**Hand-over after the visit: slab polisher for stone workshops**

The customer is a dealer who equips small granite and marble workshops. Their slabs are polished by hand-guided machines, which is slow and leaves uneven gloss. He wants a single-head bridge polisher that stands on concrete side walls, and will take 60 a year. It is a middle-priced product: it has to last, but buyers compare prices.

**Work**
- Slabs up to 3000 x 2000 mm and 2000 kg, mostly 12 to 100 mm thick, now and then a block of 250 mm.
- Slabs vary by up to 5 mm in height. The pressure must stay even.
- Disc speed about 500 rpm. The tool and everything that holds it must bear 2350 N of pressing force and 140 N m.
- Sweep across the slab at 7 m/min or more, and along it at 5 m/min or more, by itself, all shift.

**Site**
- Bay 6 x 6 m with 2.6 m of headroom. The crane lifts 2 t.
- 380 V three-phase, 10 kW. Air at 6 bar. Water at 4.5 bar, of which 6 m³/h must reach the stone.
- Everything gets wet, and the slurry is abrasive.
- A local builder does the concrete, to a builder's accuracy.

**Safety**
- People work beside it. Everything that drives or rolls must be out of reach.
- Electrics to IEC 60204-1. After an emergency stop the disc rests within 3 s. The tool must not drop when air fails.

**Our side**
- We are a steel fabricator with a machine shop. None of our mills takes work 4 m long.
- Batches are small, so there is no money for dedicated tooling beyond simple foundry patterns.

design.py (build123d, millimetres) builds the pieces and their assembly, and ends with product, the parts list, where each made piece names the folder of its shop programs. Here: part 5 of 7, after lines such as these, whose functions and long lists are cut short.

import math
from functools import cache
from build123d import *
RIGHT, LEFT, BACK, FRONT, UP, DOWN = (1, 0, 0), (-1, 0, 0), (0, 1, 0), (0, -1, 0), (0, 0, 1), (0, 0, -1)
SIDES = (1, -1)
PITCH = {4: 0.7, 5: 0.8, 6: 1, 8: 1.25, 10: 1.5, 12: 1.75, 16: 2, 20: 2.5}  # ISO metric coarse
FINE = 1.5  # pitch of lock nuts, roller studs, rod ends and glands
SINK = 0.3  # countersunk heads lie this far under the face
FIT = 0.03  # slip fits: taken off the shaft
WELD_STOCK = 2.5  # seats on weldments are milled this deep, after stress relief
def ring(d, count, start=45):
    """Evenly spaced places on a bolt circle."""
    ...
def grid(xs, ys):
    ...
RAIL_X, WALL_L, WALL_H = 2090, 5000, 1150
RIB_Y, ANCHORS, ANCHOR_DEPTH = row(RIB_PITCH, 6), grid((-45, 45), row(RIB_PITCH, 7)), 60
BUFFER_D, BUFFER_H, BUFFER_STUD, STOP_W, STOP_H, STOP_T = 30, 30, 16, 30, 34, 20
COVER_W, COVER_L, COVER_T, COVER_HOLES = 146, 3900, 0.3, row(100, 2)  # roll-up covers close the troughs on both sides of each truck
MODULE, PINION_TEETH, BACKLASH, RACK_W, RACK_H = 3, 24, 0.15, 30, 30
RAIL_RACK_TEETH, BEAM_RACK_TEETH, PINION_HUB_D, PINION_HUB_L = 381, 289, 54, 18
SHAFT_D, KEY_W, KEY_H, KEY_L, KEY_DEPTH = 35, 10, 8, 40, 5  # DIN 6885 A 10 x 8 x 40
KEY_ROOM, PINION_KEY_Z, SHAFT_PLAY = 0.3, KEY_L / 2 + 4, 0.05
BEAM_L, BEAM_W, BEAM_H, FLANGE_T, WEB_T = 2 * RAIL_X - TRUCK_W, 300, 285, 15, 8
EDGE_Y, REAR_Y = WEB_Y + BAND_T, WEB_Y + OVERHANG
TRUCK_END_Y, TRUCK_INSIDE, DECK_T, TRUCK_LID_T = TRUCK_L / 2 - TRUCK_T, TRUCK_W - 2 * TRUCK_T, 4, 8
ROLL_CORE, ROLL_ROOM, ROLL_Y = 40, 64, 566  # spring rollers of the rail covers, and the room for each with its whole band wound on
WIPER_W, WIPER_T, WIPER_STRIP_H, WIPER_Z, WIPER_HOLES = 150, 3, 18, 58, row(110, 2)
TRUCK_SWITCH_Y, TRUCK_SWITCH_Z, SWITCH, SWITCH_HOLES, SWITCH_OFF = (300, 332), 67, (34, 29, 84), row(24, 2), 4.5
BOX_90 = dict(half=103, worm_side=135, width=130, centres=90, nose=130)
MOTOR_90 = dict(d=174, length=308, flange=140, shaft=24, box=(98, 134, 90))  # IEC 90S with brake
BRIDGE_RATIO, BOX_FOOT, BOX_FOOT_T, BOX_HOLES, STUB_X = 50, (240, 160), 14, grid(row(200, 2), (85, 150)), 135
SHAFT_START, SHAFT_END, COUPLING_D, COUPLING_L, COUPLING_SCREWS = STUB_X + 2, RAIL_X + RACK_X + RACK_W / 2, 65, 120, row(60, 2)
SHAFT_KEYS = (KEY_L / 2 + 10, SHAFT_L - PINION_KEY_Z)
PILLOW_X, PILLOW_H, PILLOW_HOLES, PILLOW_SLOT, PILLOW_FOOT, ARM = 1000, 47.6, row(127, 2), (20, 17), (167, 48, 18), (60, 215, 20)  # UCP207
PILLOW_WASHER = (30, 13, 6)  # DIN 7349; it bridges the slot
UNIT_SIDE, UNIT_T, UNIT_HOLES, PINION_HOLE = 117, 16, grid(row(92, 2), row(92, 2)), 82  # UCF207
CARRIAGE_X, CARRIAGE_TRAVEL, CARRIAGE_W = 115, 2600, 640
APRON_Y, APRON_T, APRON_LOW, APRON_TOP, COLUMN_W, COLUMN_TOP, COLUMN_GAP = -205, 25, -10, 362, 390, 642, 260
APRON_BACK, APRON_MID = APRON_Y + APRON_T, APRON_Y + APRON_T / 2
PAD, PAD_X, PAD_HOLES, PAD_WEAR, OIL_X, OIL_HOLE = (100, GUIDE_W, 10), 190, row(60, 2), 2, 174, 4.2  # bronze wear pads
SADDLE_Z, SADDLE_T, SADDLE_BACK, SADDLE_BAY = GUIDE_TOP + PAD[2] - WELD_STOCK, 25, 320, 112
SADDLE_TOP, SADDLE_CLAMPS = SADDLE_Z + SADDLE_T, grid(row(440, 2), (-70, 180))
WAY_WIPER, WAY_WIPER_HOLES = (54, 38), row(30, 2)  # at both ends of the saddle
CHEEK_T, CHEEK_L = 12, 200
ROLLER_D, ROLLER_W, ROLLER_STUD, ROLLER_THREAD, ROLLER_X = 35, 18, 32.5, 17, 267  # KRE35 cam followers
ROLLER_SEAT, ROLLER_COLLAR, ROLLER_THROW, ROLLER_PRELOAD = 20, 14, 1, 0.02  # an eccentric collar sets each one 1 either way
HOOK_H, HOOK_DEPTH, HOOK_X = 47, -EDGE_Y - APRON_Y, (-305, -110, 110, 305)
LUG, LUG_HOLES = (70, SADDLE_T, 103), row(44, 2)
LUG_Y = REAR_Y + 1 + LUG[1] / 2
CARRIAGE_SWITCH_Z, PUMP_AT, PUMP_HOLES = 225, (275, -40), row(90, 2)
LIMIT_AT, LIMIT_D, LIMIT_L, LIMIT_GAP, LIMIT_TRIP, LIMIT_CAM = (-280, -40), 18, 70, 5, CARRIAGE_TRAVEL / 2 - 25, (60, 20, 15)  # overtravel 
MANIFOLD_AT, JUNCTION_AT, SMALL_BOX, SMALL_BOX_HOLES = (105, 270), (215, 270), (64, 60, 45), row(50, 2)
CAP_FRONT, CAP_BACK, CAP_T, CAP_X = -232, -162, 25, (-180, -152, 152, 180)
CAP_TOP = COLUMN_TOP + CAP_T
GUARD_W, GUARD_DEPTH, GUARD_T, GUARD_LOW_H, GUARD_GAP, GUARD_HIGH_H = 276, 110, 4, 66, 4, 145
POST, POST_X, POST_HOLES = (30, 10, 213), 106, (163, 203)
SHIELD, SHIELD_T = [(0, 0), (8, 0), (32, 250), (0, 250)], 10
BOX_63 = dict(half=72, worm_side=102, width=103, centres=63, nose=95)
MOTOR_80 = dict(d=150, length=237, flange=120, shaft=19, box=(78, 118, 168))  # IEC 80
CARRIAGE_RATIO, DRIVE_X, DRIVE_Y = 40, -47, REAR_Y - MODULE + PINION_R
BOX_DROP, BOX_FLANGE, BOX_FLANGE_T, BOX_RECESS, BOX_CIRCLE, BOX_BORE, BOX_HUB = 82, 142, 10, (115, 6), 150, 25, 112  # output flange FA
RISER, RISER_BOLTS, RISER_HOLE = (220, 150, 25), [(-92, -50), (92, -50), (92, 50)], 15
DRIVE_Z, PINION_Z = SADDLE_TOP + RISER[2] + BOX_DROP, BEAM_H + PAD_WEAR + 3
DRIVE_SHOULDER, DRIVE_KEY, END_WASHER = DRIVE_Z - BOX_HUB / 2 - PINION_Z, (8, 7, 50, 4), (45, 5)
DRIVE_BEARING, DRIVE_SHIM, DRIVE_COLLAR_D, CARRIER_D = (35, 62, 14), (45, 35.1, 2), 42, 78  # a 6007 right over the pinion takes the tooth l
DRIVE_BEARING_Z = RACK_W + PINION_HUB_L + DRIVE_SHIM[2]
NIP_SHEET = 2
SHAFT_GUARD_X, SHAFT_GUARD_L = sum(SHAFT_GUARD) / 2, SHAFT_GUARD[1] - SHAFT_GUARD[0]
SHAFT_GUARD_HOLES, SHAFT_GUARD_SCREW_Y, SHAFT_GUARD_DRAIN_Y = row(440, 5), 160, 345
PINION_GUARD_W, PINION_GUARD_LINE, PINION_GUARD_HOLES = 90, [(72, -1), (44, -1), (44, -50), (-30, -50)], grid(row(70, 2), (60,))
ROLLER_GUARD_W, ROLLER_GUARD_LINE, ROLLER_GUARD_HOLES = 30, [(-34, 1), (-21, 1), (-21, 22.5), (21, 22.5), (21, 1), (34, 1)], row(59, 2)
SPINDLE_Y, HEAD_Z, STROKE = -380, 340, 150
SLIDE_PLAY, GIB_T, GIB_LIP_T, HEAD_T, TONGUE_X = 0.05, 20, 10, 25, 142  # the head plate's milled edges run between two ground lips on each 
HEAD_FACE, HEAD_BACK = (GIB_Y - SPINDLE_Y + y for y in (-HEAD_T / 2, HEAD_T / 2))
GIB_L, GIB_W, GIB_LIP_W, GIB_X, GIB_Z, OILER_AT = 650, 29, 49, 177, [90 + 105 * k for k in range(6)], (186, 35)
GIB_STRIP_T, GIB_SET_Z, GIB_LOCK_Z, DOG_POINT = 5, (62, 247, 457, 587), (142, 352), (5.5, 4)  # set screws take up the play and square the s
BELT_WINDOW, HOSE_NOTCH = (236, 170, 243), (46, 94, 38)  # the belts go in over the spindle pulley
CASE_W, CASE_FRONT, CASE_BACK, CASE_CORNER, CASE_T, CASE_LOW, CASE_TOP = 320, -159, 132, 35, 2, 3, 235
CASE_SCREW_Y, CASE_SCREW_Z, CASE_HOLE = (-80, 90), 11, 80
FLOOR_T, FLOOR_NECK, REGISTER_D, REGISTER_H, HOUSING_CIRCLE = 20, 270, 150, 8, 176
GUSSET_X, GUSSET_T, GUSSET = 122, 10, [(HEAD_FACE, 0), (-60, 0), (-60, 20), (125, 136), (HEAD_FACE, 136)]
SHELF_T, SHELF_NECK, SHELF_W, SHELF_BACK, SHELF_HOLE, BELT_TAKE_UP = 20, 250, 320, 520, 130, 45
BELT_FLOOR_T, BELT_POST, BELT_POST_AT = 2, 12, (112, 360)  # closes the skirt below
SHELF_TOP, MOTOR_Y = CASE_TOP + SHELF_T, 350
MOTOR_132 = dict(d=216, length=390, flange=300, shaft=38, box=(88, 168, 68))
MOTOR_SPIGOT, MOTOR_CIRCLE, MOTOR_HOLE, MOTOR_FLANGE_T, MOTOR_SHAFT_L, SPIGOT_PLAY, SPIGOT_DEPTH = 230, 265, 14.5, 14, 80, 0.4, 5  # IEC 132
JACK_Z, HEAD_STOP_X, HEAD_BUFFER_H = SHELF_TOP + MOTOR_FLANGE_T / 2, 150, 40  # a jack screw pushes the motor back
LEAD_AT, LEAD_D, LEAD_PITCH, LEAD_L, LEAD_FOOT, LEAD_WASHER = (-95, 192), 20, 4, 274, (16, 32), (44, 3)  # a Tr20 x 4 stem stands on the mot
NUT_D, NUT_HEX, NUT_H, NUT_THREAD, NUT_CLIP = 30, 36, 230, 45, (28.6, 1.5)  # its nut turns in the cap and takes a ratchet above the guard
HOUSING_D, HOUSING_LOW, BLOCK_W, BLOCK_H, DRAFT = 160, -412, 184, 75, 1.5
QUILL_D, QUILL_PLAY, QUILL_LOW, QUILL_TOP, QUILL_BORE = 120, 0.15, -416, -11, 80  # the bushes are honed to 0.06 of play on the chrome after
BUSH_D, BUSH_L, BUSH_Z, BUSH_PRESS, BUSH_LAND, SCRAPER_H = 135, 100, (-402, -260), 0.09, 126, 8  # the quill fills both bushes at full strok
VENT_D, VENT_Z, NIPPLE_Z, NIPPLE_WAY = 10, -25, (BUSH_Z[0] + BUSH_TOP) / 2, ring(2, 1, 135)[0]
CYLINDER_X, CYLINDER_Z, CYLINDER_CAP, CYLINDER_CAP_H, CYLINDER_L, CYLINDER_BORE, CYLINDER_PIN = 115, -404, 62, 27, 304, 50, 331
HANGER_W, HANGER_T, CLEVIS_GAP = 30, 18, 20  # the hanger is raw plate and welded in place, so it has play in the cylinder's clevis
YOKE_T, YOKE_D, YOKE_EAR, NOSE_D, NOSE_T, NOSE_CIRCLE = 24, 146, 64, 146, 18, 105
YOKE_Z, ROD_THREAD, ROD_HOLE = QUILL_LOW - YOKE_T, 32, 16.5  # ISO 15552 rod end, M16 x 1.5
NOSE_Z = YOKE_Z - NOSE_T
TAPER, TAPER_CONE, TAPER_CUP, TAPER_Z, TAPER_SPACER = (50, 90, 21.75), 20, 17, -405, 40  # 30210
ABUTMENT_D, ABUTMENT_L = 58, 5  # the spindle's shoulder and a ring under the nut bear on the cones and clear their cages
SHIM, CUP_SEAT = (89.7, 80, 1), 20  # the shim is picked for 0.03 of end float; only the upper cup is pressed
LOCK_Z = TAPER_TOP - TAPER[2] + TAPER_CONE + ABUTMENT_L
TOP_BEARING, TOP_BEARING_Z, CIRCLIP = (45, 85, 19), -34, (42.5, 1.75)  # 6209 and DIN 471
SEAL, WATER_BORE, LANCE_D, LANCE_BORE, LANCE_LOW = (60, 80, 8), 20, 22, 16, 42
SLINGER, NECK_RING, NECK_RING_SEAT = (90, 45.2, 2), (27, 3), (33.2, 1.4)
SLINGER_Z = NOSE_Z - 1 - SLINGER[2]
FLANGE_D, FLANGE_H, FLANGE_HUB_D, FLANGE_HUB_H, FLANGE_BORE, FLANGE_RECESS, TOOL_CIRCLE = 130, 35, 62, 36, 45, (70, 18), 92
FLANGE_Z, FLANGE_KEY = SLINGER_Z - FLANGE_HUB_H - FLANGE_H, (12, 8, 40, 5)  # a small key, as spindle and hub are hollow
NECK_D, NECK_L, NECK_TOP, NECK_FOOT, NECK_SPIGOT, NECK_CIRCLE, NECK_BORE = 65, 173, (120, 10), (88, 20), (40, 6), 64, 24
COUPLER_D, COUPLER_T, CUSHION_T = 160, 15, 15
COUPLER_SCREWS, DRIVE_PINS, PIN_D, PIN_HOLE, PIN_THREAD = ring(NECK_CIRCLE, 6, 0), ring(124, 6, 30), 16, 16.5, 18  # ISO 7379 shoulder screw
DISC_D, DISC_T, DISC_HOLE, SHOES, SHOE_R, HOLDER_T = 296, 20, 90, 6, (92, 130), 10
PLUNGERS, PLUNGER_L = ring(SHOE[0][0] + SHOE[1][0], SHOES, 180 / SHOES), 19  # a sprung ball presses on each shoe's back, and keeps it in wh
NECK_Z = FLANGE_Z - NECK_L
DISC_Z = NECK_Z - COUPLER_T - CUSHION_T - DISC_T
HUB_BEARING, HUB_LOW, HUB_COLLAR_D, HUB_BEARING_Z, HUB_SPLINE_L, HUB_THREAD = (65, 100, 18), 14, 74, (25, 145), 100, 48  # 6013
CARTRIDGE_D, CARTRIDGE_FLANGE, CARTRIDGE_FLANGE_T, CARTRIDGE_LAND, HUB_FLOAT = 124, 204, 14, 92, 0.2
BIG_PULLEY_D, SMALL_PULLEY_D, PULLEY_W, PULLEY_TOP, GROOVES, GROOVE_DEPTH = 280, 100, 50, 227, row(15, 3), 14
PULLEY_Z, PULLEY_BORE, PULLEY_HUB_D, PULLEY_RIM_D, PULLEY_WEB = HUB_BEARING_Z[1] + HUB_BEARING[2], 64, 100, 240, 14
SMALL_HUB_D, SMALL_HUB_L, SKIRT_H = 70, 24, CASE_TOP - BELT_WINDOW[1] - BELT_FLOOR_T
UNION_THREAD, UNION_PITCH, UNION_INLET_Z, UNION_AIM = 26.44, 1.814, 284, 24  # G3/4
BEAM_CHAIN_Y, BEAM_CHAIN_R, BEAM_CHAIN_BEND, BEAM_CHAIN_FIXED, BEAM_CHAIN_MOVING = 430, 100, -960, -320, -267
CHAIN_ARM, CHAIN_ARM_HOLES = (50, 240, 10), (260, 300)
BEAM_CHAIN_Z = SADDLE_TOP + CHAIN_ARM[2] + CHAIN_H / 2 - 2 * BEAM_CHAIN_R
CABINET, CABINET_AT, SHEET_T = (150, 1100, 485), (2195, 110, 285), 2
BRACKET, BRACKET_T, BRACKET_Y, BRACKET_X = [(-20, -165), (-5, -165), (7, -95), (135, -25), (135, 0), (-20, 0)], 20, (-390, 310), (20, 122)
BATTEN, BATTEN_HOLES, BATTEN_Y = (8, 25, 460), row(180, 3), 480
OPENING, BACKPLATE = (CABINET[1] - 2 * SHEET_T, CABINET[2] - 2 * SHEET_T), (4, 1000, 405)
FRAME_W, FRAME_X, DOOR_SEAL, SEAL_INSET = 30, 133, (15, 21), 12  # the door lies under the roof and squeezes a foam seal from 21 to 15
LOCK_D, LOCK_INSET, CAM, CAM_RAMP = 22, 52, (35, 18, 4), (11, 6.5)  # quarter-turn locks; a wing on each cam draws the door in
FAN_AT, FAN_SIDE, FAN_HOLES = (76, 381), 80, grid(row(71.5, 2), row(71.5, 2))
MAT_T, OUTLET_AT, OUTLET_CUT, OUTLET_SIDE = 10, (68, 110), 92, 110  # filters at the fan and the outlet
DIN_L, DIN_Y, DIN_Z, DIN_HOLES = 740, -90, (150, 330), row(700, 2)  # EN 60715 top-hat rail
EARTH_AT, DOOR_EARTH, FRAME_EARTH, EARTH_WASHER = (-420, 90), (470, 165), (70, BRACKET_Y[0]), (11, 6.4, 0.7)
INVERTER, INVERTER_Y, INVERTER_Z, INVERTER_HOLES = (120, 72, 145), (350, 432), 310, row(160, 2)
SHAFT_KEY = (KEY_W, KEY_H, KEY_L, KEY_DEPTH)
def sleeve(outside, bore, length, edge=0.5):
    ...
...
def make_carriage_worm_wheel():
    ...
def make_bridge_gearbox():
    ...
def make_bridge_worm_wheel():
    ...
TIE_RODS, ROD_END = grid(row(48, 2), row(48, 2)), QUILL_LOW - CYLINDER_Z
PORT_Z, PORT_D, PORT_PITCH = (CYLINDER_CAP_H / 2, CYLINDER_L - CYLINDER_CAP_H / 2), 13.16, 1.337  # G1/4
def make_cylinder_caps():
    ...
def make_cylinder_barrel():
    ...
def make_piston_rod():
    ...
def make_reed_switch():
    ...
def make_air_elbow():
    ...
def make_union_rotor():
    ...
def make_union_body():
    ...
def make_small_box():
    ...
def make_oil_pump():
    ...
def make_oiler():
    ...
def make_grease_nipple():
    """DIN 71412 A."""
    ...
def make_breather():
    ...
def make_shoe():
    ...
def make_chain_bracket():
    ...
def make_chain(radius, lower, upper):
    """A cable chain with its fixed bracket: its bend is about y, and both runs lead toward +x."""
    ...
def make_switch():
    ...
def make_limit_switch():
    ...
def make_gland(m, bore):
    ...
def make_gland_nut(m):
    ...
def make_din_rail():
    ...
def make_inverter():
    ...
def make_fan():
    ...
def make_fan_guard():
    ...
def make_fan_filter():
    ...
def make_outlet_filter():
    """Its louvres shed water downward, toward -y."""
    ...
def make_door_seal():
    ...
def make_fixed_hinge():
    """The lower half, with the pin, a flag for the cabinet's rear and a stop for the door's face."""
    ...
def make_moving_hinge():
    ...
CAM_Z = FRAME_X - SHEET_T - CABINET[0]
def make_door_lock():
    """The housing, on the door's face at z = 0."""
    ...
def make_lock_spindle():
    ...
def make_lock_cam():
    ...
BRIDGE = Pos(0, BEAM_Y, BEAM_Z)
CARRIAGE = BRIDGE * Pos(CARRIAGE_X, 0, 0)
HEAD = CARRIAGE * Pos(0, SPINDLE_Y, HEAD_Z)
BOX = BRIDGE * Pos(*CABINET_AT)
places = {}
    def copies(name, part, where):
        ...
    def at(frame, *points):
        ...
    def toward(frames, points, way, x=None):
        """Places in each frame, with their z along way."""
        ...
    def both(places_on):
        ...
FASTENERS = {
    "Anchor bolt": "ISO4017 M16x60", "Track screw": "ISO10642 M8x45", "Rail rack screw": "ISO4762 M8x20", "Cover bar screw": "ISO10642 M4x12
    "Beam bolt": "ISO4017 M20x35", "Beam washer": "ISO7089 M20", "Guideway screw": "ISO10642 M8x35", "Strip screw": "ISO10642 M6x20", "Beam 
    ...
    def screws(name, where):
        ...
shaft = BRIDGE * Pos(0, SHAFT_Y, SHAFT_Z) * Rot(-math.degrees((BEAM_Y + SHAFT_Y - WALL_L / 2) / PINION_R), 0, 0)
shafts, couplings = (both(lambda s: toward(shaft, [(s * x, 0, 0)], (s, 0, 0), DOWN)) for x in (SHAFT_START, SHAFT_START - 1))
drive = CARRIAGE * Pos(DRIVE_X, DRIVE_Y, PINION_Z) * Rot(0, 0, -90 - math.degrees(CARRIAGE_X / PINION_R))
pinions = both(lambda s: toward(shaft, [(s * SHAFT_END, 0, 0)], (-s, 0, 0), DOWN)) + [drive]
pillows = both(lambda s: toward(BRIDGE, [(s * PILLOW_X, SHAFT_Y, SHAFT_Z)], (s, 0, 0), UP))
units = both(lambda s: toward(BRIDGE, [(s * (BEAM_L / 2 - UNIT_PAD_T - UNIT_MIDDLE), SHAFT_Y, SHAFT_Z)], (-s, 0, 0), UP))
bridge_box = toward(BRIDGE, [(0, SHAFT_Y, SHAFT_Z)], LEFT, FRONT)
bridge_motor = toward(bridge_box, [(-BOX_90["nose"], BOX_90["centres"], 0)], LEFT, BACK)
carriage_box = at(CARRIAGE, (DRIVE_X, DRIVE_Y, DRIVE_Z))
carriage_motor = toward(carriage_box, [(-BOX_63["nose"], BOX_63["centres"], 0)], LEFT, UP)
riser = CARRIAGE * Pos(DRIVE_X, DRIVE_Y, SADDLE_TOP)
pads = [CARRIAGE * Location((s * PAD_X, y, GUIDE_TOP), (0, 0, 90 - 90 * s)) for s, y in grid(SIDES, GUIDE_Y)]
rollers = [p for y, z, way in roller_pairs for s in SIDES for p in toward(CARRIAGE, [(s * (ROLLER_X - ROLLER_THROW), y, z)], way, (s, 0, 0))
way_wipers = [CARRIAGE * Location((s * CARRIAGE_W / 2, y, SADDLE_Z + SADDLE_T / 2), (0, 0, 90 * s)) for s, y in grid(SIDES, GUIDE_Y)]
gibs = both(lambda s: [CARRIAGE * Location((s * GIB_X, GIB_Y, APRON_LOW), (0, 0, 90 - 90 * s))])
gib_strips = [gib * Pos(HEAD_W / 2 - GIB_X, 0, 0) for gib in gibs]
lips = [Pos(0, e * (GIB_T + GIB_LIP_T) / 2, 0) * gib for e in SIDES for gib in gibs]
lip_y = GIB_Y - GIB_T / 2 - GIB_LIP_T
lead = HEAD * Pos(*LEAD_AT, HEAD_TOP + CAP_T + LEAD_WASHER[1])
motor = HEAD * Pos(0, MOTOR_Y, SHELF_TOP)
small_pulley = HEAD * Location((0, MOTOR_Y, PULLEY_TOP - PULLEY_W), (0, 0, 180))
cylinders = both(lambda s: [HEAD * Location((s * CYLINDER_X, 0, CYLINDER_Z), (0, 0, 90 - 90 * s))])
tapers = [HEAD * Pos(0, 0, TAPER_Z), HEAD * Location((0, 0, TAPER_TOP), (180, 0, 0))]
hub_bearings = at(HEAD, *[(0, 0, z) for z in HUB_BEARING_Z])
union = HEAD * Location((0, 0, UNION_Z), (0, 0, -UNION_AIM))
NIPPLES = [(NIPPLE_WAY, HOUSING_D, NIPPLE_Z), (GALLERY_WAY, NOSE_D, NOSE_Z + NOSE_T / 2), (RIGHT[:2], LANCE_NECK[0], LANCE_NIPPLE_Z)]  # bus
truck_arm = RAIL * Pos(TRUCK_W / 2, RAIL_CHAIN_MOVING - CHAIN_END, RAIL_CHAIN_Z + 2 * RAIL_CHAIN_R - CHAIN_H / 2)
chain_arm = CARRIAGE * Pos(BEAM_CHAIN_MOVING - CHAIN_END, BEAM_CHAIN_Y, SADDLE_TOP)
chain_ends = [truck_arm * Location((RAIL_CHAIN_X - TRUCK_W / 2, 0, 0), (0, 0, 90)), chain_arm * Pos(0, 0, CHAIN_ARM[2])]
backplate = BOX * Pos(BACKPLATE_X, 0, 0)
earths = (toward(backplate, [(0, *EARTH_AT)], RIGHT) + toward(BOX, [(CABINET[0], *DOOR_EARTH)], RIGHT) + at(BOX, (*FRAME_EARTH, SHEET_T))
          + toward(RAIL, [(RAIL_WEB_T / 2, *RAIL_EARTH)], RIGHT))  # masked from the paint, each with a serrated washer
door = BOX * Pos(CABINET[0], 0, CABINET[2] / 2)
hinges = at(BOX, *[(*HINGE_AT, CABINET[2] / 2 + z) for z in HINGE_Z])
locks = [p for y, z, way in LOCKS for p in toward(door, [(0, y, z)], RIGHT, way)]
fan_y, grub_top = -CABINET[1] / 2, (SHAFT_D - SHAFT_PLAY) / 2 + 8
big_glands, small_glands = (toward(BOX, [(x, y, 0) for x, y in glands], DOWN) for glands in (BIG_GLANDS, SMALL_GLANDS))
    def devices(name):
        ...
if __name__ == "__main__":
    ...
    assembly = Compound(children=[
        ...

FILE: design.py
        *screws("Truck switch screw", toward(places["Truck switch"], [(SWITCH[0] / 2, 0, z) for z in SWITCH_HOLES], RIGHT)),  # Truck switch screw
        *copies("Truck arm", make_truck_arm(), [truck_arm]),  # Truck arm
        *copies("Bridge gearbox", make_bridge_gearbox(), bridge_box),  # Bridge gearbox
        *copies("Bridge motor", make_motor(MOTOR_90), bridge_motor),  # Bridge motor
        *copies("Bridge rotor", make_worm_rotor(MOTOR_90, BOX_90), bridge_motor),  # Bridge rotor
        *copies("Bridge worm wheel", make_bridge_worm_wheel(), toward(shaft, [(0, 0, 0)], RIGHT, DOWN)),  # Bridge worm wheel
        *screws("Bridge gearbox bolt", toward(BRIDGE, [(x, EDGE_Y + BOX_FOOT_T, z) for x, z in BOX_HOLES], BACK)),  # Bridge gearbox bolt

        *copies("Coupling", make_coupling(), couplings),  # Coupling
        *screws("Coupling screw", toward(couplings, [(0, (SHAFT_D - FIT) / 2 + 12, z) for z in COUPLING_SCREWS], BACK)),  # Coupling screw
        *copies("Cross shaft", make_cross_shaft(), shafts),  # Cross shaft
        *copies("Shaft key", make_key(SHAFT_KEY), [p * Pos(SHAFT_D / 2 - KEY_DEPTH, 0, z) for p, z in [*grid(shafts, SHAFT_KEYS), (drive, PINION_KEY_Z)]]),  # Shaft key
        *copies("Pillow block", make_pillow_block(), pillows),  # Pillow block
        *copies("Pillow insert", make_bearing_insert(), pillows),  # Pillow insert
        *copies("Pillow block washer", sleeve(*PILLOW_WASHER, 0), toward(pillows, [(PILLOW_H - PILLOW_FOOT[2], y, 0) for y in PILLOW_HOLES], LEFT)),  # Pillow block washer
        *screws("Pillow block bolt", toward(places["Pillow block washer"], [(0, 0, PILLOW_WASHER[2])], UP)),  # Pillow block bolt
        *copies("Flange unit", make_flange_unit(), units),  # Flange unit
        *copies("Flange insert", make_bearing_insert(), units),  # Flange insert
        *screws("Insert screw", [p for insert in pillows + units for x, y, _ in GRUB_WAYS for p in toward(insert, [(grub_top * x, grub_top * y, GRUB_Z)], (x, y, 0))]),  # Insert screw
        *screws("Flange unit bolt", toward(units, [(x, y, UNIT_T - UNIT_MIDDLE) for x, y in UNIT_HOLES], UP)),  # Flange unit bolt
        *copies("Pinion", make_pinion(), pinions),  # Pinion
        *screws("Pinion screw", toward(pinions, [(0, (SHAFT_D - FIT) / 2 + 8, RACK_W + PINION_HUB_L / 2)], BACK)),  # Pinion screw
        *copies("Right shaft guard", make_right_shaft_guard(), at(BRIDGE, (SHAFT_GUARD_X, 0, 0))),  # Right shaft guard
        *copies("Left shaft guard", make_left_shaft_guard(), at(BRIDGE, (-SHAFT_GUARD_X, 0, 0))),  # Left shaft guard
        *screws("Shaft guard screw", toward(BRIDGE, [(s * (SHAFT_GUARD_X + x), SHAFT_GUARD_SCREW_Y, -NIP_SHEET) for s, x in grid(SIDES, SHAFT_GUARD_HOLES)], DOWN)),  # Shaft guard screw
        *copies("Cabinet bracket", make_cabinet_bracket(), at(BOX, *[(0, y, 0) for y in BRACKET_Y])),  # Cabinet bracket
        *copies("Cabinet shell", make_cabinet_shell(), [BOX]),  # Cabinet shell
        *copies("Cabinet front", make_cabinet_front(), at(BOX, (0, fan_y + SHEET_T / 2, 0))),  # Cabinet front
        *copies("Cabinet rear", make_cabinet_rear(), at(BOX, (0, -fan_y - SHEET_T / 2, 0))),  # Cabinet rear
        *copies("Cabinet batten", make_cabinet_batten(), at(BOX, *[(SHEET_T + BATTEN[0] / 2, s * BATTEN_Y, CABINET[2] / 2) for s in SIDES])),  # Cabinet batten
        *screws("Cabinet bolt", at(BOX, *[(x, y, SHEET_T) for x, y in grid(BRACKET_X, BRACKET_Y)])),  # Cabinet bolt
        *copies("Cabinet frame", make_cabinet_frame(), at(BOX, (FRAME_X - SHEET_T, 0, CABINET[2] / 2))),  # Cabinet frame
        *copies("Door seal", make_door_seal(), at(BOX, (FRAME_X, 0, CABINET[2] / 2))),  # Door seal
        *copies("Cabinet door", make_cabinet_door(), [door]),  # Cabinet door
        *copies("Fixed hinge", make_fixed_hinge(), hinges),  # Fixed hinge
        *copies("Moving hinge", make_moving_hinge(), hinges),  # Moving hinge
        *copies("Door lock", make_door_lock(), locks),  # Door lock
        *copies("Door lock nut", make_gland_nut(LOCK_D), toward(locks, [(0, 0, -SHEET_T)], DOWN)),  # Door lock nut
        *copies("Lock spindle", make_lock_spindle(), locks),  # Lock spindle
        *copies("Lock cam", make_lock_cam(), locks),  # Lock cam
        *screws("Cam screw", toward(locks, [(0, 0, CAM_Z - CAM[2])], DOWN)),  # Cam screw
        *copies("Backplate", make_backplate(), at(backplate, (0, 0, CABINET[2] / 2))),  # Backplate
        *screws("Backplate screw", toward(places["Backplate"], [(0, s * BATTEN_Y, z) for s, z in grid(SIDES, BATTEN_HOLES)], RIGHT)),  # Backplate screw
        *copies("Earth washer", sleeve(*EARTH_WASHER, 0), earths),  # Earth washer
        *screws("Earth screw", toward(earths, [(0, 0, EARTH_WASHER[2])], UP)),  # Earth screw
        *screws("Earth nut", [p for earth, t in zip(earths, (BACKPLATE[0], SHEET_T)) for p in toward(earth, [(0, 0, -t)], DOWN)]),  # Earth nut
        *copies("DIN rail", make_din_rail(), at(backplate, *[(0, DIN_Y, z) for z in DIN_Z])),  # DIN rail
        *screws("DIN rail screw", toward(backplate, [(1, y, z) for y, z in DIN_SCREWS], RIGHT)),  # DIN rail screw
        *devices("Breaker"),  # Breaker
        *devices("Drive breaker"),  # Drive breaker
        *devices("Control breaker"),  # Control breaker
        *devices("Contactor"),  # Contactor
        *devices("Overload relay"),  # Overload relay
        *devices("Brake module"),  # Brake module
        *devices("Power supply"),  # Power supply
        *devices("Safety relay"),  # Safety relay
        *devices("Controller"),  # Controller
        *devices("Terminal strip"),  # Terminal strip
        *copies("Inverter", make_inverter(), at(backplate, *[(0, y, INVERTER_Z) for y in INVERTER_Y])),  # Inverter
        *screws("Inverter screw", toward(backplate, [(3, y, z) for y, z in INVERTER_SCREWS], RIGHT)),  # Inverter screw
        *copies("Fan filter", make_fan_filter(), toward(BOX, [(FAN_AT[0], fan_y + SHEET_T, FAN_AT[1])], BACK, RIGHT)),  # Fan filter
        *copies("Fan", make_fan(), [places["Fan filter"][0] * Pos(0, 0, MAT_T)]),  # Fan
        *copies("Outlet filter", make_outlet_filter(), toward(BOX, [(OUTLET_AT[0], -fan_y, OUTLET_AT[1])], BACK, LEFT)),  # Outlet filter
        *copies("Fan guard", make_fan_guard(), toward(BOX, [(FAN_AT[0], fan_y, FAN_AT[1])], FRONT, RIGHT)),  # Fan guard
        *screws("Fan screw", toward(places["Fan guard"], [(x, y, 2) for x, y in FAN_HOLES], UP)),  # Fan screw
        *copies("Big gland", make_gland(25, 18.4), big_glands),  # Big gland
        *copies("Big gland nut", make_gland_nut(25), toward(big_glands, [(0, 0, -SHEET_T)], DOWN)),  # Big gland nut
        *copies("Small gland", make_gland(16, 10.4), small_glands),  # Small gland
        *copies("Small gland nut", make_gland_nut(16), toward(small_glands, [(0, 0, -SHEET_T)], DOWN)),  # Small gland nut
        *copies("Beam chain", make_chain(BEAM_CHAIN_R, BEAM_CHAIN_FIXED - BEAM_CHAIN_BEND, CARRIAGE_X + BEAM_CHAIN_MOVING - BEAM_CHAIN_BEND), at(BRIDGE, (BEAM_CHAIN_BEND, BEAM_CHAIN_Y, BEAM_CHAIN_Z + BEAM_CHAIN_R))),  # Beam chain
        *copies("Beam chain end", make_chain_bracket(), chain_ends[1:]),  # Beam chain end
        *copies("Apron", make_apron(), at(CARRIAGE, (0, APRON_Y, 0))),  # Apron
        *copies("Saddle", make_saddle(), at(CARRIAGE, (0, 0, SADDLE_Z))),  # Saddle
        *copies("Cheek", make_cheek(), at(CARRIAGE, *[(s * (COLUMN_W - CHEEK_T) / 2, APRON_BACK, SADDLE_TOP) for s in SIDES])),  # Cheek
        *copies("Hose shield", make_hose_shield(), at(CARRIAGE, (COLUMN_W / 2, APRON_Y + 6, CAP_TOP + 6 - SHIELD[2][1]))),  # Hose shield
        *copies("Wear pad", make_wear_pad(), pads),  # Wear pad
        *screws("Pad screw", toward(pads, [(x, 0, PAD_WEAR) for x in PAD_HOLES], DOWN)),  # Pad screw
        *copies("Way wiper", make_way_wiper(), way_wipers),  # Way wiper
        *copies("Way wiper strip", make_way_wiper_strip(), [p * Pos(0, -WIPER_T, 0) for p in way_wipers]),  # Way wiper strip
        *screws("Way wiper screw", toward(way_wipers, [(x, -2 * WIPER_T, 0) for x in WAY_WIPER_HOLES], FRONT)),  # Way wiper screw
        *copies("Overtravel switch", make_limit_switch(), at(CARRIAGE, (*LIMIT_AT, BEAM_H + LIMIT_CAM[2] + LIMIT_GAP))),  # Overtravel switch
        *copies("Switch nut", make_gland_nut(LIMIT_D), at(CARRIAGE, (*LIMIT_AT, SADDLE_TOP)) + toward(CARRIAGE, [(*LIMIT_AT, SADDLE_Z)], DOWN)),  # Switch nut
        *copies("Hook bar", make_hook_bar(), at(CARRIAGE, (0, APRON_Y, APRON_LOW))),  # Hook bar
        *screws("Hook screw", toward(CARRIAGE, [(x, APRON_MID, APRON_LOW - HOOK_H) for x in HOOK_X], DOWN)),  # Hook screw
        *copies("Roller lug", make_roller_lug(), at(CARRIAGE, *[(s * ROLLER_X, LUG_Y, SADDLE_Z) for s in SIDES])),  # Roller lug
        *screws("Lug screw", toward(places["Roller lug"], [(x, 0, SADDLE_T) for x in LUG_HOLES], UP)),  # Lug screw
        *copies("Roller stud", make_roller_stud(), rollers),  # Roller stud
        *copies("Roller", make_roller(), rollers),  # Roller
        *screws("Roller nut", toward(rollers, [(0, 0, -SADDLE_T)], DOWN)),  # Roller nut
        *copies("Roller guard", make_roller_guard(), [p * Pos(ROLLER_THROW, 0, 0) for p in rollers]),  # Roller guard
        *screws("Roller guard screw", toward(places["Roller guard"], [(x, 0, NIP_SHEET) for x in ROLLER_GUARD_HOLES], UP)),  # Roller guard screw
        *copies("Chain arm", make_chain_arm(), [chain_arm]),  # Chain arm
        *screws("Chain arm screw", at(chain_arm, *[(0, y - BEAM_CHAIN_Y, CHAIN_ARM[2]) for y in CHAIN_ARM_HOLES])),  # Chain arm screw
        *copies("Gib", make_gib(), gibs),  # Gib
        *copies("Gib lip", make_gib_lip(), lips),  # Gib lip
        *copies("Gib strip", make_gib_strip(), gib_strips),  # Gib strip
        *copies("Gib set screw", make_dog_point_screw(), toward(gib_strips, [(GIB_STRIP_T, 0, z) for z in GIB_SET_Z], RIGHT)),  # Gib set screw
        *screws("Gib nut", toward(gibs, [(COLUMN_W / 2 - GIB_X, 0, z) for z in GIB_SET_Z], RIGHT)),  # Gib nut
        *screws("Slide lock bolt", toward(gib_strips[0], [(GIB_STRIP_T + 35, 0, z) for z in GIB_LOCK_Z], RIGHT)),  # Slide lock bolt
        *screws("Gib screw", toward(CARRIAGE, [(s * GIB_X, lip_y, APRON_LOW + z) for s, z in grid(SIDES, GIB_Z)], FRONT)),  # Gib screw
        *copies("Oiler", make_oiler(), toward(CARRIAGE, [(s * OILER_AT[0], lip_y, APRON_LOW + OILER_AT[1]) for s in SIDES], FRONT, UP)),  # Oiler
        *copies("Column cap", make_column_cap(), at(CARRIAGE, (0, APRON_MID, COLUMN_TOP))),  # Column cap
        *screws("Cap screw", at(CARRIAGE, *[(x, APRON_MID, CAP_TOP - SINK) for x in CAP_X])),  # Cap screw
        *copies("Guard post", make_guard_post(), at(CARRIAGE, *[(s * POST_X, CAP_FRONT + GUARD_T, CAP_TOP) for s in SIDES])),  # Guard post
        *copies("Lower guard", make_lower_guard(), at(CARRIAGE, (0, CAP_FRONT, CAP_TOP + GUARD_LOW_H / 2))),  # Lower guard
        *copies("Upper guard", make_upper_guard(), at(CARRIAGE, (0, CAP_FRONT, CAP_TOP + GUARD_LOW_H + GUARD_GAP + GUARD_HIGH_H / 2))),  # Upper guard
        *screws("Guard screw", toward(CARRIAGE, [(s * POST_X, CAP_FRONT, CAP_TOP + z) for s, z in grid(SIDES, POST_HOLES)], FRONT)),  # Guard screw
        *copies("Head buffer", make_buffer(HEAD_BUFFER_H), at(CARRIAGE, *[(s * HEAD_STOP_X, SPINDLE_Y + MOTOR_Y, SADDLE_TOP) for s in SIDES])),  # Head buffer
        *copies("Carriage switch", make_switch(), at(CARRIAGE, *[(s * (CARRIAGE_W + SWITCH[0]) / 2, APRON_MID, CARRIAGE_SWITCH_Z) for s in SIDES])),  # Carriage switch
        *screws("Carriage switch screw", both(lambda s: toward(CARRIAGE, [(s * (CARRIAGE_W / 2 + SWITCH[0]), APRON_MID, CARRIAGE_SWITCH_Z + z) for z in SWITCH_HOLES], (s, 0, 0)))),  # Carriage switch screw
        *copies("Oil pump", make_oil_pump(), at(CARRIAGE, (*PUMP_AT, SADDLE_TOP))),  # Oil pump
        *screws("Pump screw", toward(places["Oil pump"], [(0, y, 8) for y in PUMP_HOLES], UP)),  # Pump screw
        *copies("Air manifold", make_small_box(), at(CARRIAGE, (*MANIFOLD_AT, SADDLE_TOP))),  # Air manifold
        *copies("Junction box", make_small_box(), at(CARRIAGE, (*JUNCTION_AT, SADDLE_TOP))),  # Junction box
        *screws("Small box screw", at(CARRIAGE, *[(x, y, SADDLE_TOP + SMALL_BOX[2]) for x, y in SADDLE_TAPS[5]])),  # Small box screw
        *copies("Gearbox riser", make_gearbox_riser(), [riser]),  # Gearbox riser
        *screws("Riser washer", at(riser, *[(x, y, RISER[2]) for x, y in RISER_BOLTS])),  # Riser washer
        *screws("Riser bolt", toward(places["Riser washer"], [(0, 0, WASHERS[12][2])], UP)),  # Riser bolt
        *copies("Pinion guard", make_pinion_guard(), at(CARRIAGE, (DRIVE_X, DRIVE_Y, SADDLE_Z))),  # Pinion guard
        *screws("Pinion guard screw", toward(places["Pinion guard"], [(x, y, -NIP_SHEET) for x, y in PINION_GUARD_HOLES], DOWN)),  # Pinion guard screw
        *screws("Gearbox flange screw", toward(riser, [(x, y, SINK) for x, y in ring(BOX_CIRCLE, 4)], DOWN)),  # Gearbox flange screw
        *screws("Gearbox flange nut", at(riser, *[(x, y, RISER[2] + BOX_FLANGE_T) for x, y in ring(BOX_CIRCLE, 4)])),  # Gearbox flange nut
        *copies("Carriage gearbox", make_carriage_gearbox(), carriage_box),  # Carriage gearbox
        *copies("Carriage motor", make_motor(MOTOR_80), carriage_motor),  # Carriage motor
        *copies("Carriage rotor", make_worm_rotor(MOTOR_80, BOX_63), carriage_motor),  # Carriage rotor
        *copies("Carriage worm wheel", make_carriage_worm_wheel(), at(drive, (0, 0, DRIVE_Z - PINION_Z))),  # Carriage worm wheel
        *copies("Pinion shaft", make_pinion_shaft(), [drive]),  # Pinion shaft
        *copies("Gearbox key", make_key(DRIVE_KEY), at(drive, (BOX_BORE / 2 - DRIVE_KEY[3], 0, DRIVE_Z - PINION_Z))),  # Gearbox key
        *copies("Bearing carrier", make_bearing_carrier(), at(riser, (0, 0, RISER[2]))),  # Bearing carrier
        *copies("Drive outer ring", make_outer_ring(DRIVE_BEARING), at(drive, (0, 0, DRIVE_BEARING_Z))),  # Drive outer ring
        *copies("Drive inner ring", make_inner_ring(DRIVE_BEARING), at(drive, (0, 0, DRIVE_BEARING_Z))),  # Drive inner ring
        *copies("Drive shim", sleeve(*DRIVE_SHIM, 0), at(drive, (0, 0, RACK_W + PINION_HUB_L))),  # Drive shim
        *copies("End washer", make_end_washer(), at(drive, (0, 0, DRIVE_SHOULDER + BOX_HUB)) + toward(drive, [(0, 0, 0)], DOWN)),  # End washer
        *screws("Shaft end screw", toward(places["End washer"], [(0, 0, END_WASHER[1])], UP)),  # Shaft end screw
        *copies("Thrust washer", make_thrust_washer(), at(lead, (0, 0, -LEAD_WASHER[1]))),  # Thrust washer
        *copies("Setting screw", make_setting_screw(), at(HEAD, (*LEAD_AT, SHELF_TOP))),  # Setting screw
        *screws("Setting lock nut", places["Setting screw"]),  # Setting lock nut
        *copies("Setting nut", make_setting_nut(), [lead]),  # Setting nut
        *copies("Setting circlip", make_circlip(*NUT_CLIP), at(lead, (0, 0, NUT_CLIP_Z - NUT_CLIP[1] - 0.05))),  # Setting circlip
        *copies("Head plate", make_head_plate(), at(HEAD, (0, HEAD_FACE + HEAD_T / 2, 0))),  # Head plate
        *copies("Floor plate", make_floor_plate(), [HEAD]),  # Floor plate
        *copies("Head gusset", make_head_gusset(), at(HEAD, *[(s * GUSSET_X, 0, FLOOR_T + WELD_STOCK) for s in SIDES])),  # Head gusset
        *copies("Motor shelf", make_motor_shelf(), [motor]),  # Motor shelf
        *copies("Belt skirt", make_belt_skirt(), [HEAD * Location((0, 0, CASE_TOP - SKIRT_H / 2), (0, turn, 0)) for turn in (0, 180)]),  # Belt skirt
        *copies("Belt post", make_belt_post(), at(HEAD, *[(s * BELT_POST_AT[0], BELT_POST_AT[1], CASE_TOP - SKIRT_H) for s in SIDES])),  # Belt post
        *copies("Belt floor", make_belt_floor(), at(HEAD, (0, 0, BELT_WINDOW[1]))),  # Belt floor
        *screws("Belt floor screw", toward(places["Belt post"], [(0, 0, -BELT_FLOOR_T)], DOWN)),  # Belt floor screw
        *screws("Jack screw", toward(motor, [(0, -MOTOR_132["flange"] / 2 - 100, JACK_Z - SHELF_TOP)], FRONT)),  # Jack screw
        *screws("Jack nut", toward(HEAD, [(0, HEAD_FACE, JACK_Z)], FRONT)),  # Jack nut
        *copies("Cylinder hanger", make_cylinder_hanger(), at(HEAD, *[(s * CYLINDER_X, 0, -WELD_STOCK) for s in SIDES])),  # Cylinder hanger
        *copies("Belt case", make_belt_case(), at(HEAD, (0, 0, CASE_LOW + CASE_H / 2))),  # Belt case
        *copies("Belt case lid", make_belt_case_lid(), at(HEAD, (0, 0, CASE_TOP))),  # Belt case lid
        *screws("Case screw", both(lambda s: toward(HEAD, [(s * CASE_W / 2, y, CASE_SCREW_Z) for y in CASE_SCREW_Y], (s, 0, 0)))),  # Case screw
        *copies("Spindle housing", make_spindle_housing(), [HEAD]),  # Spindle housing
        *copies("Quill bush", make_quill_bush(), at(HEAD, *[(0, 0, z) for z in BUSH_Z])),  # Quill bush
        *copies("Scraper", make_lip_seal(QUILL_D - QUILL_PLAY, BUSH_D, SCRAPER_H), at(HEAD, (0, 0, HOUSING_LOW + 1))),  # Scraper
        *copies("Grease nipple", make_grease_nipple(), [p for way, d, z in NIPPLES for p in toward(HEAD, [(*(v * d / 2 for v in way), z)], (*way, 0))]),  # Grease nipple
        *copies("Breather", make_breather(), toward(HEAD, [(0, BLOCK_W / 2, VENT_Z)], BACK)),  # Breather
        *copies("Hub cartridge", make_hub_cartridge(), [HEAD]),  # Hub cartridge
        *screws("Housing bolt", at(HEAD, *[(x, y, FLOOR_T + CARTRIDGE_FLANGE_T) for x, y in ring(HOUSING_CIRCLE, 4)])),  # Housing bolt
        *copies("Hub outer ring", make_outer_ring(HUB_BEARING), hub_bearings),  # Hub outer ring
        *copies("Hub inner ring", make_inner_ring(HUB_BEARING), hub_bearings),  # Hub inner ring
        *copies("Spline hub", make_spline_hub(), [HEAD]),  # Spline hub
        *copies("Hub spacer", make_hub_spacer(), at(HEAD, (0, 0, HUB_BEARING_Z[0] + HUB_BEARING[2]))),  # Hub spacer
        *copies("Hub key", make_key(FLANGE_KEY), at(HEAD, (PULLEY_BORE / 2 - FLANGE_KEY[3], 0, PULLEY_KEY_Z), (FLANGE_BORE / 2 - FLANGE_KEY[3], 0, FLANGE_KEY_Z))),  # Hub key
        *copies("Spindle pulley", make_spindle_pulley(), at(HEAD, (0, 0, PULLEY_Z))),  # Spindle pulley
        *copies("Water lance", make_water_lance(), [HEAD]),  # Water lance
        *copies("Lance O-ring", make_o_ring(*LANCE_RING), at(HEAD, (0, 0, LANCE_RING_Z - LANCE_RING[1] / 2))),  # Lance O-ring
        *copies("Union rotor", make_union_rotor(), [union]),  # Union rotor
        *copies("Union body", make_union_body(), [union]),  # Union body
        *copies("Spindle motor", make_spindle_motor(), [motor * Rot(0, 0, 180)]),  # Spindle motor
        *copies("Spindle rotor", make_spindle_rotor(), [motor * Rot(0, 0, 180)]),  # Spindle rotor
        *screws("Motor bolt", at(motor, *[(x, y, MOTOR_FLANGE_T) for x, y in ring(MOTOR_CIRCLE, 4)])),  # Motor bolt
        *screws("Motor washer", toward(motor, [(x, y, -SHELF_T) for x, y in ring(MOTOR_CIRCLE, 4)], DOWN)),  # Motor washer
        *screws("Motor nut", toward(places["Motor washer"], [(0, 0, WASHERS[12][2])], UP)),  # Motor nut
        *copies("Motor pulley", make_motor_pulley(), [small_pulley]),  # Motor pulley
        *screws("Pulley screw", toward(small_pulley, [(0, MOTOR_132["shaft"] / 2 + 16, PULLEY_W + SMALL_HUB_L / 2)], BACK)),  # Pulley screw
        *copies("Belt", make_belt(), at(HEAD, *[(0, 0, PULLEY_TOP - PULLEY_W / 2 + z) for z in GROOVES])),  # Belt
        *copies("Cylinder caps", make_cylinder_caps(), cylinders),  # Cylinder caps
        *copies("Cylinder barrel", make_cylinder_barrel(), [p * Pos(0, 0, CYLINDER_CAP_H) for p in cylinders]),  # Cylinder barrel
        *copies("Piston rod", make_piston_rod(), cylinders),  # Piston rod
        *copies("Reed switch", make_reed_switch(), at(cylinders[0], *[(*TIE_RODS[-1], z) for z in (CYLINDER_CAP_H + 30, CYLINDER_CAP_H + 30 + STROKE)])),  # Reed switch
        *copies("Air elbow", make_air_elbow(), toward(cylinders, [(CYLINDER_CAP / 2, 0, z) for z in PORT_Z], RIGHT, UP)),  # Air elbow
        *screws("Clevis bolt", toward(HEAD, [(s * CYLINDER_X, -CLEVIS_GAP / 2 - 12, CYLINDER_Z + CYLINDER_PIN) for s in SIDES], FRONT)),  # Clevis bolt
        *screws("Clevis nut", toward(HEAD, [(s * CYLINDER_X, CLEVIS_GAP / 2 + 12, CYLINDER_Z + CYLINDER_PIN) for s in SIDES], BACK)),  # Clevis nut
        *copies("Quill", make_quill(), [HEAD]),  # Quill
        *copies("Yoke", make_yoke(), at(HEAD, (0, 0, YOKE_Z))),  # Yoke
        *screws("Rod nut", toward(HEAD, [(s * CYLINDER_X, 0, YOKE_Z) for s in SIDES], DOWN)),  # Rod nut
        *copies("Quill nose", make_quill_nose(), at(HEAD, (0, 0, NOSE_Z))),  # Quill nose
        *screws("Nose screw", toward(HEAD, [(x, y, NOSE_Z) for x, y in ring(NOSE_CIRCLE, 6, 30)], DOWN)),  # Nose screw
        *copies("Spindle seal", make_lip_seal(*SEAL), toward(HEAD, [(0, 0, NOSE_Z + 1 + SEAL[2])], DOWN)),  # Spindle seal
        *copies("Slinger", make_slinger(), at(HEAD, (0, 0, SLINGER_Z))),  # Slinger
        *copies("Bearing shim", sleeve(*SHIM, 0), at(HEAD, (0, 0, TAPER_Z - SHIM[2]))),  # Bearing shim
        *copies("Taper cup", make_taper_cup(), tapers),  # Taper cup
        *copies("Taper cone", make_taper_cone(), tapers),  # Taper cone
        *copies("Top outer ring", make_outer_ring(TOP_BEARING), at(HEAD, (0, 0, TOP_BEARING_Z))),  # Top outer ring
        *copies("Top inner ring", make_inner_ring(TOP_BEARING), at(HEAD, (0, 0, TOP_BEARING_Z))),  # Top inner ring
        *copies("Circlip", make_circlip(*CIRCLIP), at(HEAD, (0, 0, CIRCLIP_Z + 0.05))),  # Circlip
        *copies("Spindle", make_spindle(), [HEAD]),  # Spindle
        *copies("Bearing spacer", make_bearing_spacer(), at(HEAD, (0, 0, TAPER_Z + TAPER[2]))),  # Bearing spacer

        *copies("Abutment ring", make_abutment_ring(), at(HEAD, (0, 0, LOCK_Z - ABUTMENT_L))),  # Abutment ring
        *copies("Bearing nut", make_lock_nut(TAPER[0], 70, 13), at(HEAD, (0, 0, LOCK_Z))),  # Bearing nut
        *copies("Tool flange", make_tool_flange(), at(HEAD, (0, 0, FLANGE_Z))),  # Tool flange
        *copies("Flange nut", make_lock_nut(SPINDLE_THREADS[0][0], 58, 11), toward(HEAD, [(0, 0, TOOL_NUT_Z)], DOWN)),  # Flange nut
        *copies("Tool neck", make_tool_neck(), at(HEAD, (0, 0, NECK_Z))),  # Tool neck
        *copies("Neck O-ring", make_o_ring(*NECK_RING), at(HEAD, (0, 0, SPINDLE_THREADS[0][1] - 0.9 * NECK_RING[1]))),  # Neck O-ring
        *screws("Neck bolt", toward(HEAD, [(x, y, FLANGE_Z - NECK_TOP[1]) for x, y in ring(TOOL_CIRCLE, 4)], DOWN)),  # Neck bolt
        *copies("Coupler plate", make_coupler_plate(), at(HEAD, (0, 0, NECK_Z - COUPLER_T))),  # Coupler plate
        *screws("Coupler screw", toward(HEAD, [(x, y, NECK_Z - COUPLER_T) for x, y in COUPLER_SCREWS], DOWN)),  # Coupler screw
        *copies("Cushion", make_cushion(), at(HEAD, (0, 0, DISC_Z + DISC_T))),  # Cushion
        *copies("Shoulder screw", make_shoulder_screw(), at(HEAD, *[(x, y, NECK_Z) for x, y in DRIVE_PINS])),  # Shoulder screw
        *copies("Disc", make_disc(), at(HEAD, (0, 0, DISC_Z))),  # Disc
        *copies("Shoe holder", make_shoe_holder(), [HEAD * Location((0, 0, DISC_Z), (0, 0, 360 * k / SHOES)) for k in range(SHOES)]),  # Shoe holder
        *copies("Abrasive shoe", make_shoe(), [holder * Rot(0, 0, 180 / SHOES) for holder in places["Shoe holder"]]),  # Abrasive shoe
        *screws("Shoe bolt", at(HEAD, *[(x, y, DISC_Z + DISC_T) for x, y in SHOE_SCREWS])),  # Shoe bolt
        *copies("Shoe plunger", make_plunger(), at(HEAD, *[(x, y, DISC_Z) for x, y in PLUNGERS])),  # Shoe plunger
    ])

    BLUE, GREEN, CONCRETE = "#27518a paint", "#1c6470 paint", "#95978d paint"
    S235, C45 = "mild steel S235", "steel C45"
    MADE = [
        (S235, BLUE, "Rail foot, Rail web, Rail trough, Rail rib, Rail end, Panel rail end, Rail stop, Rail arm, Rail tray, Beam bottom, Front web, Rear web, Diaphragm, Beam top, Beam band, Gearbox pad, Bearing arm, Tray arm, Beam tray, Beam stop, "
                     "Dog bar spacer, Inner truck side, Outer truck side, Truck end, Rating plate end, Striker rib, Unit pad, Truck deck, Truck lid, Truck tongue, Truck arm, Cabinet bracket, Apron, Saddle, Cheek, Hose shield, Hook bar, Roller lug, Chain arm, Gib, Gib lip, "
                     "Column cap, Guard post, Lower guard, Upper guard, Gearbox riser, Head plate, Floor plate, Head gusset, Motor shelf, Belt skirt, Cylinder hanger, Yoke, Cabinet batten, "
                     "Hold-down, Switch pad, Limit cam, Belt post"),
        ("steel DC01", BLUE, "Belt case, Belt case lid, Cabinet shell, Cabinet front, Cabinet rear, Cabinet frame, Cabinet door, Belt floor, Right shaft guard, Left shaft guard, Pinion guard, Roller guard"),
        ("steel DC01", "#c9c9d2 paint", "Panel shell, Panel left end, Panel right end"),
        (S235, "#c9c9d2 paint", "Panel back, Panel batten"),
        (S235, "#d39a35 paint", "Dog, Rail dog"),
        (S235, "zinc steel", "Dog jaw, Axle spacer, Axle keeper, End washer, Backplate, Thrust washer"),
        ("stainless steel 304", "stainless steel", "Wiper strip, Way wiper strip, Dog bar, Slinger"),
        ("aluminium 5052-H32", "aluminium", "Rating plate"),
        ("rubber NBR", "black rubber", "Wiper, Way wiper"),
        ("rubber EPDM", "black rubber", "Panel gasket"),
        ("rubber NR", "#17454a rubber", "Cushion"),
        (C45, "bright steel", "Track, Guideway, Rail rack, Beam rack, Roller strip, Plain wheel, Guide wheel, Bearing spacer, Abutment ring, Hub spacer, Cross shaft, Axle"),
        (C45, "blackened steel", "Pinion, Coupling, Setting screw, Bearing carrier"),
        (C45, "chrome", "Quill"),
        (C45, BLUE, "Quill nose"),
        (C45, "zinc steel", "Tool flange"),
        (C45, GREEN, "Tool neck, Coupler plate"),
        (S235, GREEN, "Disc, Shoe holder"),
        ("alloy steel 42CrMo4", "bright steel", "Spline hub, Pinion shaft"),
        ("alloy steel 42CrMo4", "nickel", "Spindle"),
        ("cast iron", BLUE, "Spindle housing, Hub cartridge"),
        ("cast iron", "blackened steel", "Spindle pulley, Motor pulley"),
        ("phosphor bronze", "bronze", "Wear pad, Quill bush, Setting nut, Gib strip"),
        ("brass C360", "brass", "Water lance"),
    ]
    pieces = {name: {"folder": name.lower().replace(" ", "_").replace("-", "_"), "material": material, "finish": finish} for material, finish, group in MADE for name in group.split(", ")}
    pieces |= {name: {"bought": size} for name, size in FASTENERS.items()}
    pieces["Roller nut"]["finish"] = BLUE
    pieces["Rail dog"]["folder"] = "dog"

    def thread(male, d, start, way, length, pitch=None):
        return {"male": male, "d": d, "pitch": pitch or PITCH[d], "from": list(start), "to": [a + b * length for a, b in zip(start, way)]}

    def buy(name, what, material, finish, grams, threads=None):
        pieces[name] = {"bought": what, "material": material, "finish": finish, "grams": grams} | ({"threads": threads} if threads else {})

    ORIGIN = (0, 0, 0)
    # A builder casts walls and table in place; they are listed as bought
    buy("Wall", "reinforced concrete wall 5000 x 1150, C30, with M16 sockets", "concrete", CONCRETE, 3480000, [thread(False, 16, (x, y, WALL_H), DOWN, ANCHOR_DEPTH) for x, y in ANCHORS])
    buy("Table leg", "reinforced concrete sleeper wall 3200 x 445 x 205, C30", "concrete", CONCRETE, 701000)
    buy("Table top", "reinforced concrete slab 3200 x 2400 x 100, C30", "concrete", CONCRETE, 1843000)
    buy("Anchor washer", "thick washer DIN 7349 for M16, 17 x 40 x 6", "steel", "zinc steel", 48)
    buy("Pillow block washer", "thick washer DIN 7349 for M12, 13 x 30 x 6", "steel", "zinc steel", 27)
    for name in ("Rail buffer", "Beam buffer"):
        buy(name, "polyurethane buffer 30 x 30, 90 Shore A, 6 kN, with M8 stud", "TPU", "black rubber", 40, [thread(True, 8, ORIGIN, DOWN, BUFFER_STUD)])
    buy("Head buffer", "rubber buffer 30 x 40 with M8 stud", "rubber", "black rubber", 48, [thread(True, 8, ORIGIN, DOWN, BUFFER_STUD)])
    BAND = f"roll-up cover band, coated polyester cloth {COVER_W} x {COVER_L}, {COVER_T} thick, with its end bar"
    for name in ("Front rail cover", "Rear rail cover"):
        buy(name, BAND, "fabric", "#27518a plastic", 200)
        pieces[name]["flexible"] = True
    buy("Cover bar", BAND, "aluminium", BLUE, 18)
    buy("Cover roller", f"spring roller for a roll-up cover, {ROLL_CORE} across, 150 wide, 30 turns", "steel", "zinc steel", 450, [thread(False, 6, (0, 0, s * TRUCK_INSIDE / 2), (0, 0, -s), 14) for s in SIDES])
    buy("Guideway cap", "press-in cap for guideway screw holes, 20", "acetal (POM)", "#b9bcc0 plastic", 1.5)
    buy("Gib set screw", "set screw with dog point ISO 4028 M8 x 40", "steel", "blackened steel", 12, [thread(True, 8, ORIGIN, UP, 40 - DOG_POINT[1])])
    for name, key in (("Shaft key", SHAFT_KEY), ("Gearbox key", DRIVE_KEY), ("Hub key", FLANGE_KEY)):
        buy(name, "parallel key DIN6885 A {} x {} x {}".format(*key), C45, "bright steel", round(0.0074 * key[0] * key[1] * key[2]))
    for names, what, grams in ((("Wheel inner ring", "Wheel outer ring"), "sealed ball bearing 6205-2RS, 25 x 52 x 15", (50, 80)),
                               (("Hub inner ring", "Hub outer ring"), "ball bearing 6013-2RS C3, 65 x 100 x 18", (180, 260)), (("Top inner ring", "Top outer ring"), "ball bearing 6209-2RS C3, 45 x 85 x 19", (160, 260)),
                               (("Drive inner ring", "Drive outer ring"), "ball bearing 6007-2RS, 35 x 62 x 14", (60, 95)), (("Roller", "Roller stud"), "cam follower needle bearing KRE35 PP with eccentric collar, M16 x 1.5", (75, 102))):
        for name, weight in zip(names, grams):
            buy(name, what, "bearing steel 100Cr6", "bright steel", weight)
    buy("Taper cone", "tapered roller bearing 30210 P5, 50 x 90 x 21.75: cone with its rollers", "bearing steel 100Cr6", "bright steel", 362)
    buy("Taper cup", "tapered roller bearing 30210 P5, 50 x 90 x 21.75: cup", "bearing steel 100Cr6", "bright steel", 178)
    pieces["Roller stud"]["threads"] = [thread(True, 16, (0, 0, -ROLLER_STUD), UP, ROLLER_THREAD, FINE)]
    for housing, insert, what in (("Pillow block", "Pillow insert", "pillow block bearing UCP207, shaft 35, with grub screws"), ("Flange unit", "Flange insert", "flanged bearing unit UCF207, shaft 35, with grub screws")):
        buy(housing, what, "cast iron", "dark grey paint", 1330)
        buy(insert, what, "bearing steel 100Cr6", "bright steel", 216, [thread(False, 8, (SHAFT_D / 2 * x, SHAFT_D / 2 * y, GRUB_Z), (x, y, 0), 5.5) for x, y, _ in GRUB_WAYS])
    buy("Circlip", "shaft circlip DIN 471 45 x 1.75", "spring steel", "blackened steel", 8)
    buy("Setting circlip", "shaft circlip DIN 471 30 x 1.5", "spring steel", "blackened steel", 3)
    pieces["Circlip"]["flexible"] = pieces["Setting circlip"]["flexible"] = True
    buy("Drive shim", "support washer DIN 988 35 x 45 x 2", "steel", "bright steel", 10)
    buy("Bearing nut", "slotted lock nut with nylon insert GUK 10, M50 x 1.5", C45, "zinc steel", 160, [thread(False, TAPER[0], ORIGIN, UP, 13, FINE)])
    buy("Bearing shim", "shim ring for outer rings, 80 x 90 x 1", "steel", "bright steel", 10)
    buy("Flange nut", "slotted lock nut with nylon insert GUK 8, M40 x 1.5", "stainless steel", "stainless steel", 95, [thread(False, SPINDLE_THREADS[0][0], ORIGIN, UP, 11, FINE)])
    buy("Shoulder screw", "shoulder screw ISO 7379 16 x 30, M12, grade 12.9, zinc flake coated", "steel", "zinc flake steel", 95, [thread(True, 12, (0, 0, -COUPLER_T - CUSHION_T), DOWN, PIN_THREAD)])
    buy("Spindle seal", "rotary shaft seal 60 x 80 x 8, type AS with dust lip, nbr", "rubber NBR", "black rubber", 39)
    buy("Scraper", "rod wiper seal 120 x 135 x 8, nbr", "rubber NBR", "black rubber", 35)
    buy("Lance O-ring", "O-ring 18 x 2.4, NBR", "rubber NBR", "black rubber", 1)
    buy("Neck O-ring", "O-ring 27 x 3, NBR", "rubber NBR", "black rubber", 1)
    buy("Belt", "cogged wedge belt XPA 1320, 12.7 x 10", "rubber", "black rubber", 150)
    buy("Abrasive shoe", "resin-bonded diamond abrasive, wedge shoe with a dovetail foot, 14 of wear", "resin", "#3c7f86 plastic", 150)
    buy("Shoe plunger", "ball plunger set screw M10 x 19, 60 N, with a locking patch", "stainless steel", "stainless steel", 8, [thread(True, 10, (0, 0, 1.5), UP, PLUNGER_L - 1.5)])
    MAIN = "compact-frame induction motor with IEC 132 B5 flange and shaft, 7.5 kW, 1450 rpm, 380 V in delta"
    buy("Spindle motor", MAIN, "cast iron", BLUE, 42000)
    buy("Spindle rotor", MAIN, C45, "bright steel", 14000)
    for link, what, grams in (("Bridge", "worm gearbox size 90, 1:50, with foot, double output shaft and IEC 90S brake motor 1.1 kW, 1420 rpm, 380 V", (8500, 5500, 12000, 5000)), ("Carriage", "worm gearbox size 63, 1:40, with output flange and IEC 80 motor 0.75 kW, 1400 rpm, 380 V", (4700, 1500, 6500, 3000))):
        for part, material, finish, weight in zip(("gearbox", "worm wheel", "motor", "rotor"), ("aluminium", "phosphor bronze", "aluminium", C45), ("#5f7585 paint", "bronze", "#5f7585 paint", "bright steel"), grams):
            buy(f"{link} {part}", what, material, finish, weight)
    CYLINDER = "tie-rod air cylinder 50 x 150 with stop tube, rear clevis and magnetic piston, 1178 N at 6 bar"
    buy("Cylinder caps", CYLINDER, "aluminium", "#24454f paint", 950, [thread(False, PORT_D, (CYLINDER_CAP / 2, 0, z), LEFT, 11, PORT_PITCH) for z in PORT_Z])
    buy("Cylinder barrel", CYLINDER, "aluminium", "#e2e2e2 paint", 280)
    buy("Piston rod", CYLINDER, C45, "chrome", 800, [thread(True, 16, (0, 0, ROD_END), DOWN, ROD_THREAD, FINE)])
    buy("Reed switch", "reed switch 24 V with tie-rod clip", "PA6", "black plastic", 12)
    buy("Air elbow", "push-in elbow with flow control, G1/4 for 8 mm tube", "brass", "nickel", 30, [thread(True, PORT_D, ORIGIN, DOWN, 9, PORT_PITCH)])
    buy("Union rotor", "rotary water union G3/4 with ball bearing, 10 bar, 1500 rpm", "stainless steel", "stainless steel", 160, [thread(True, UNION_THREAD, ORIGIN, DOWN, 11, UNION_PITCH)])
    buy("Union body", "rotary water union G3/4 with ball bearing, 10 bar, 1500 rpm", "brass", "#6a86a8 paint", 620)
    buy("Air manifold", "air manifold with a pilot check valve in the lifting line, 8 mm push-in ports", "aluminium", "aluminium", 380)
    buy("Junction box", "sensor junction box, six M12 sockets, IP67", "PA6", "grey plastic", 150)
    buy("Oil pump", "hand oil pump for slideways, 0.2 l", "aluminium", "#8d9096 paint", 650)
    buy("Oiler", "wick oil cup M6", "PC", "#d5e2ee plastic", 12, [thread(True, 6, ORIGIN, DOWN, 8)])
    buy("Grease nipple", "grease nipple DIN 71412 A, M6", "steel", "zinc steel", 3, [thread(True, 6, ORIGIN, DOWN, 5.5)])
    buy("Breather", "sintered breather filter M10", "sintered bronze", "bronze", 10, [thread(True, VENT_D, ORIGIN, DOWN, 8)])
    buy("Water valve", "solenoid water valve G1 1/4 with flow switch, 24 V 8 W", "brass", "brass", 1500)
    buy("Air filter", "air filter regulator G1/2 with pressure switch, 10 bar", "aluminium", "#c8ccd2 paint", 380)
    buy("Regulator", "precision air regulator G1/4 with gauge, 0 to 8 bar", "aluminium", "#55565a paint", 220)
    buy("Air valve", "5/2 solenoid air valve G1/4 for two pressures, external pilot, spring return, 24 V 3 W", "aluminium", "aluminium", 210)
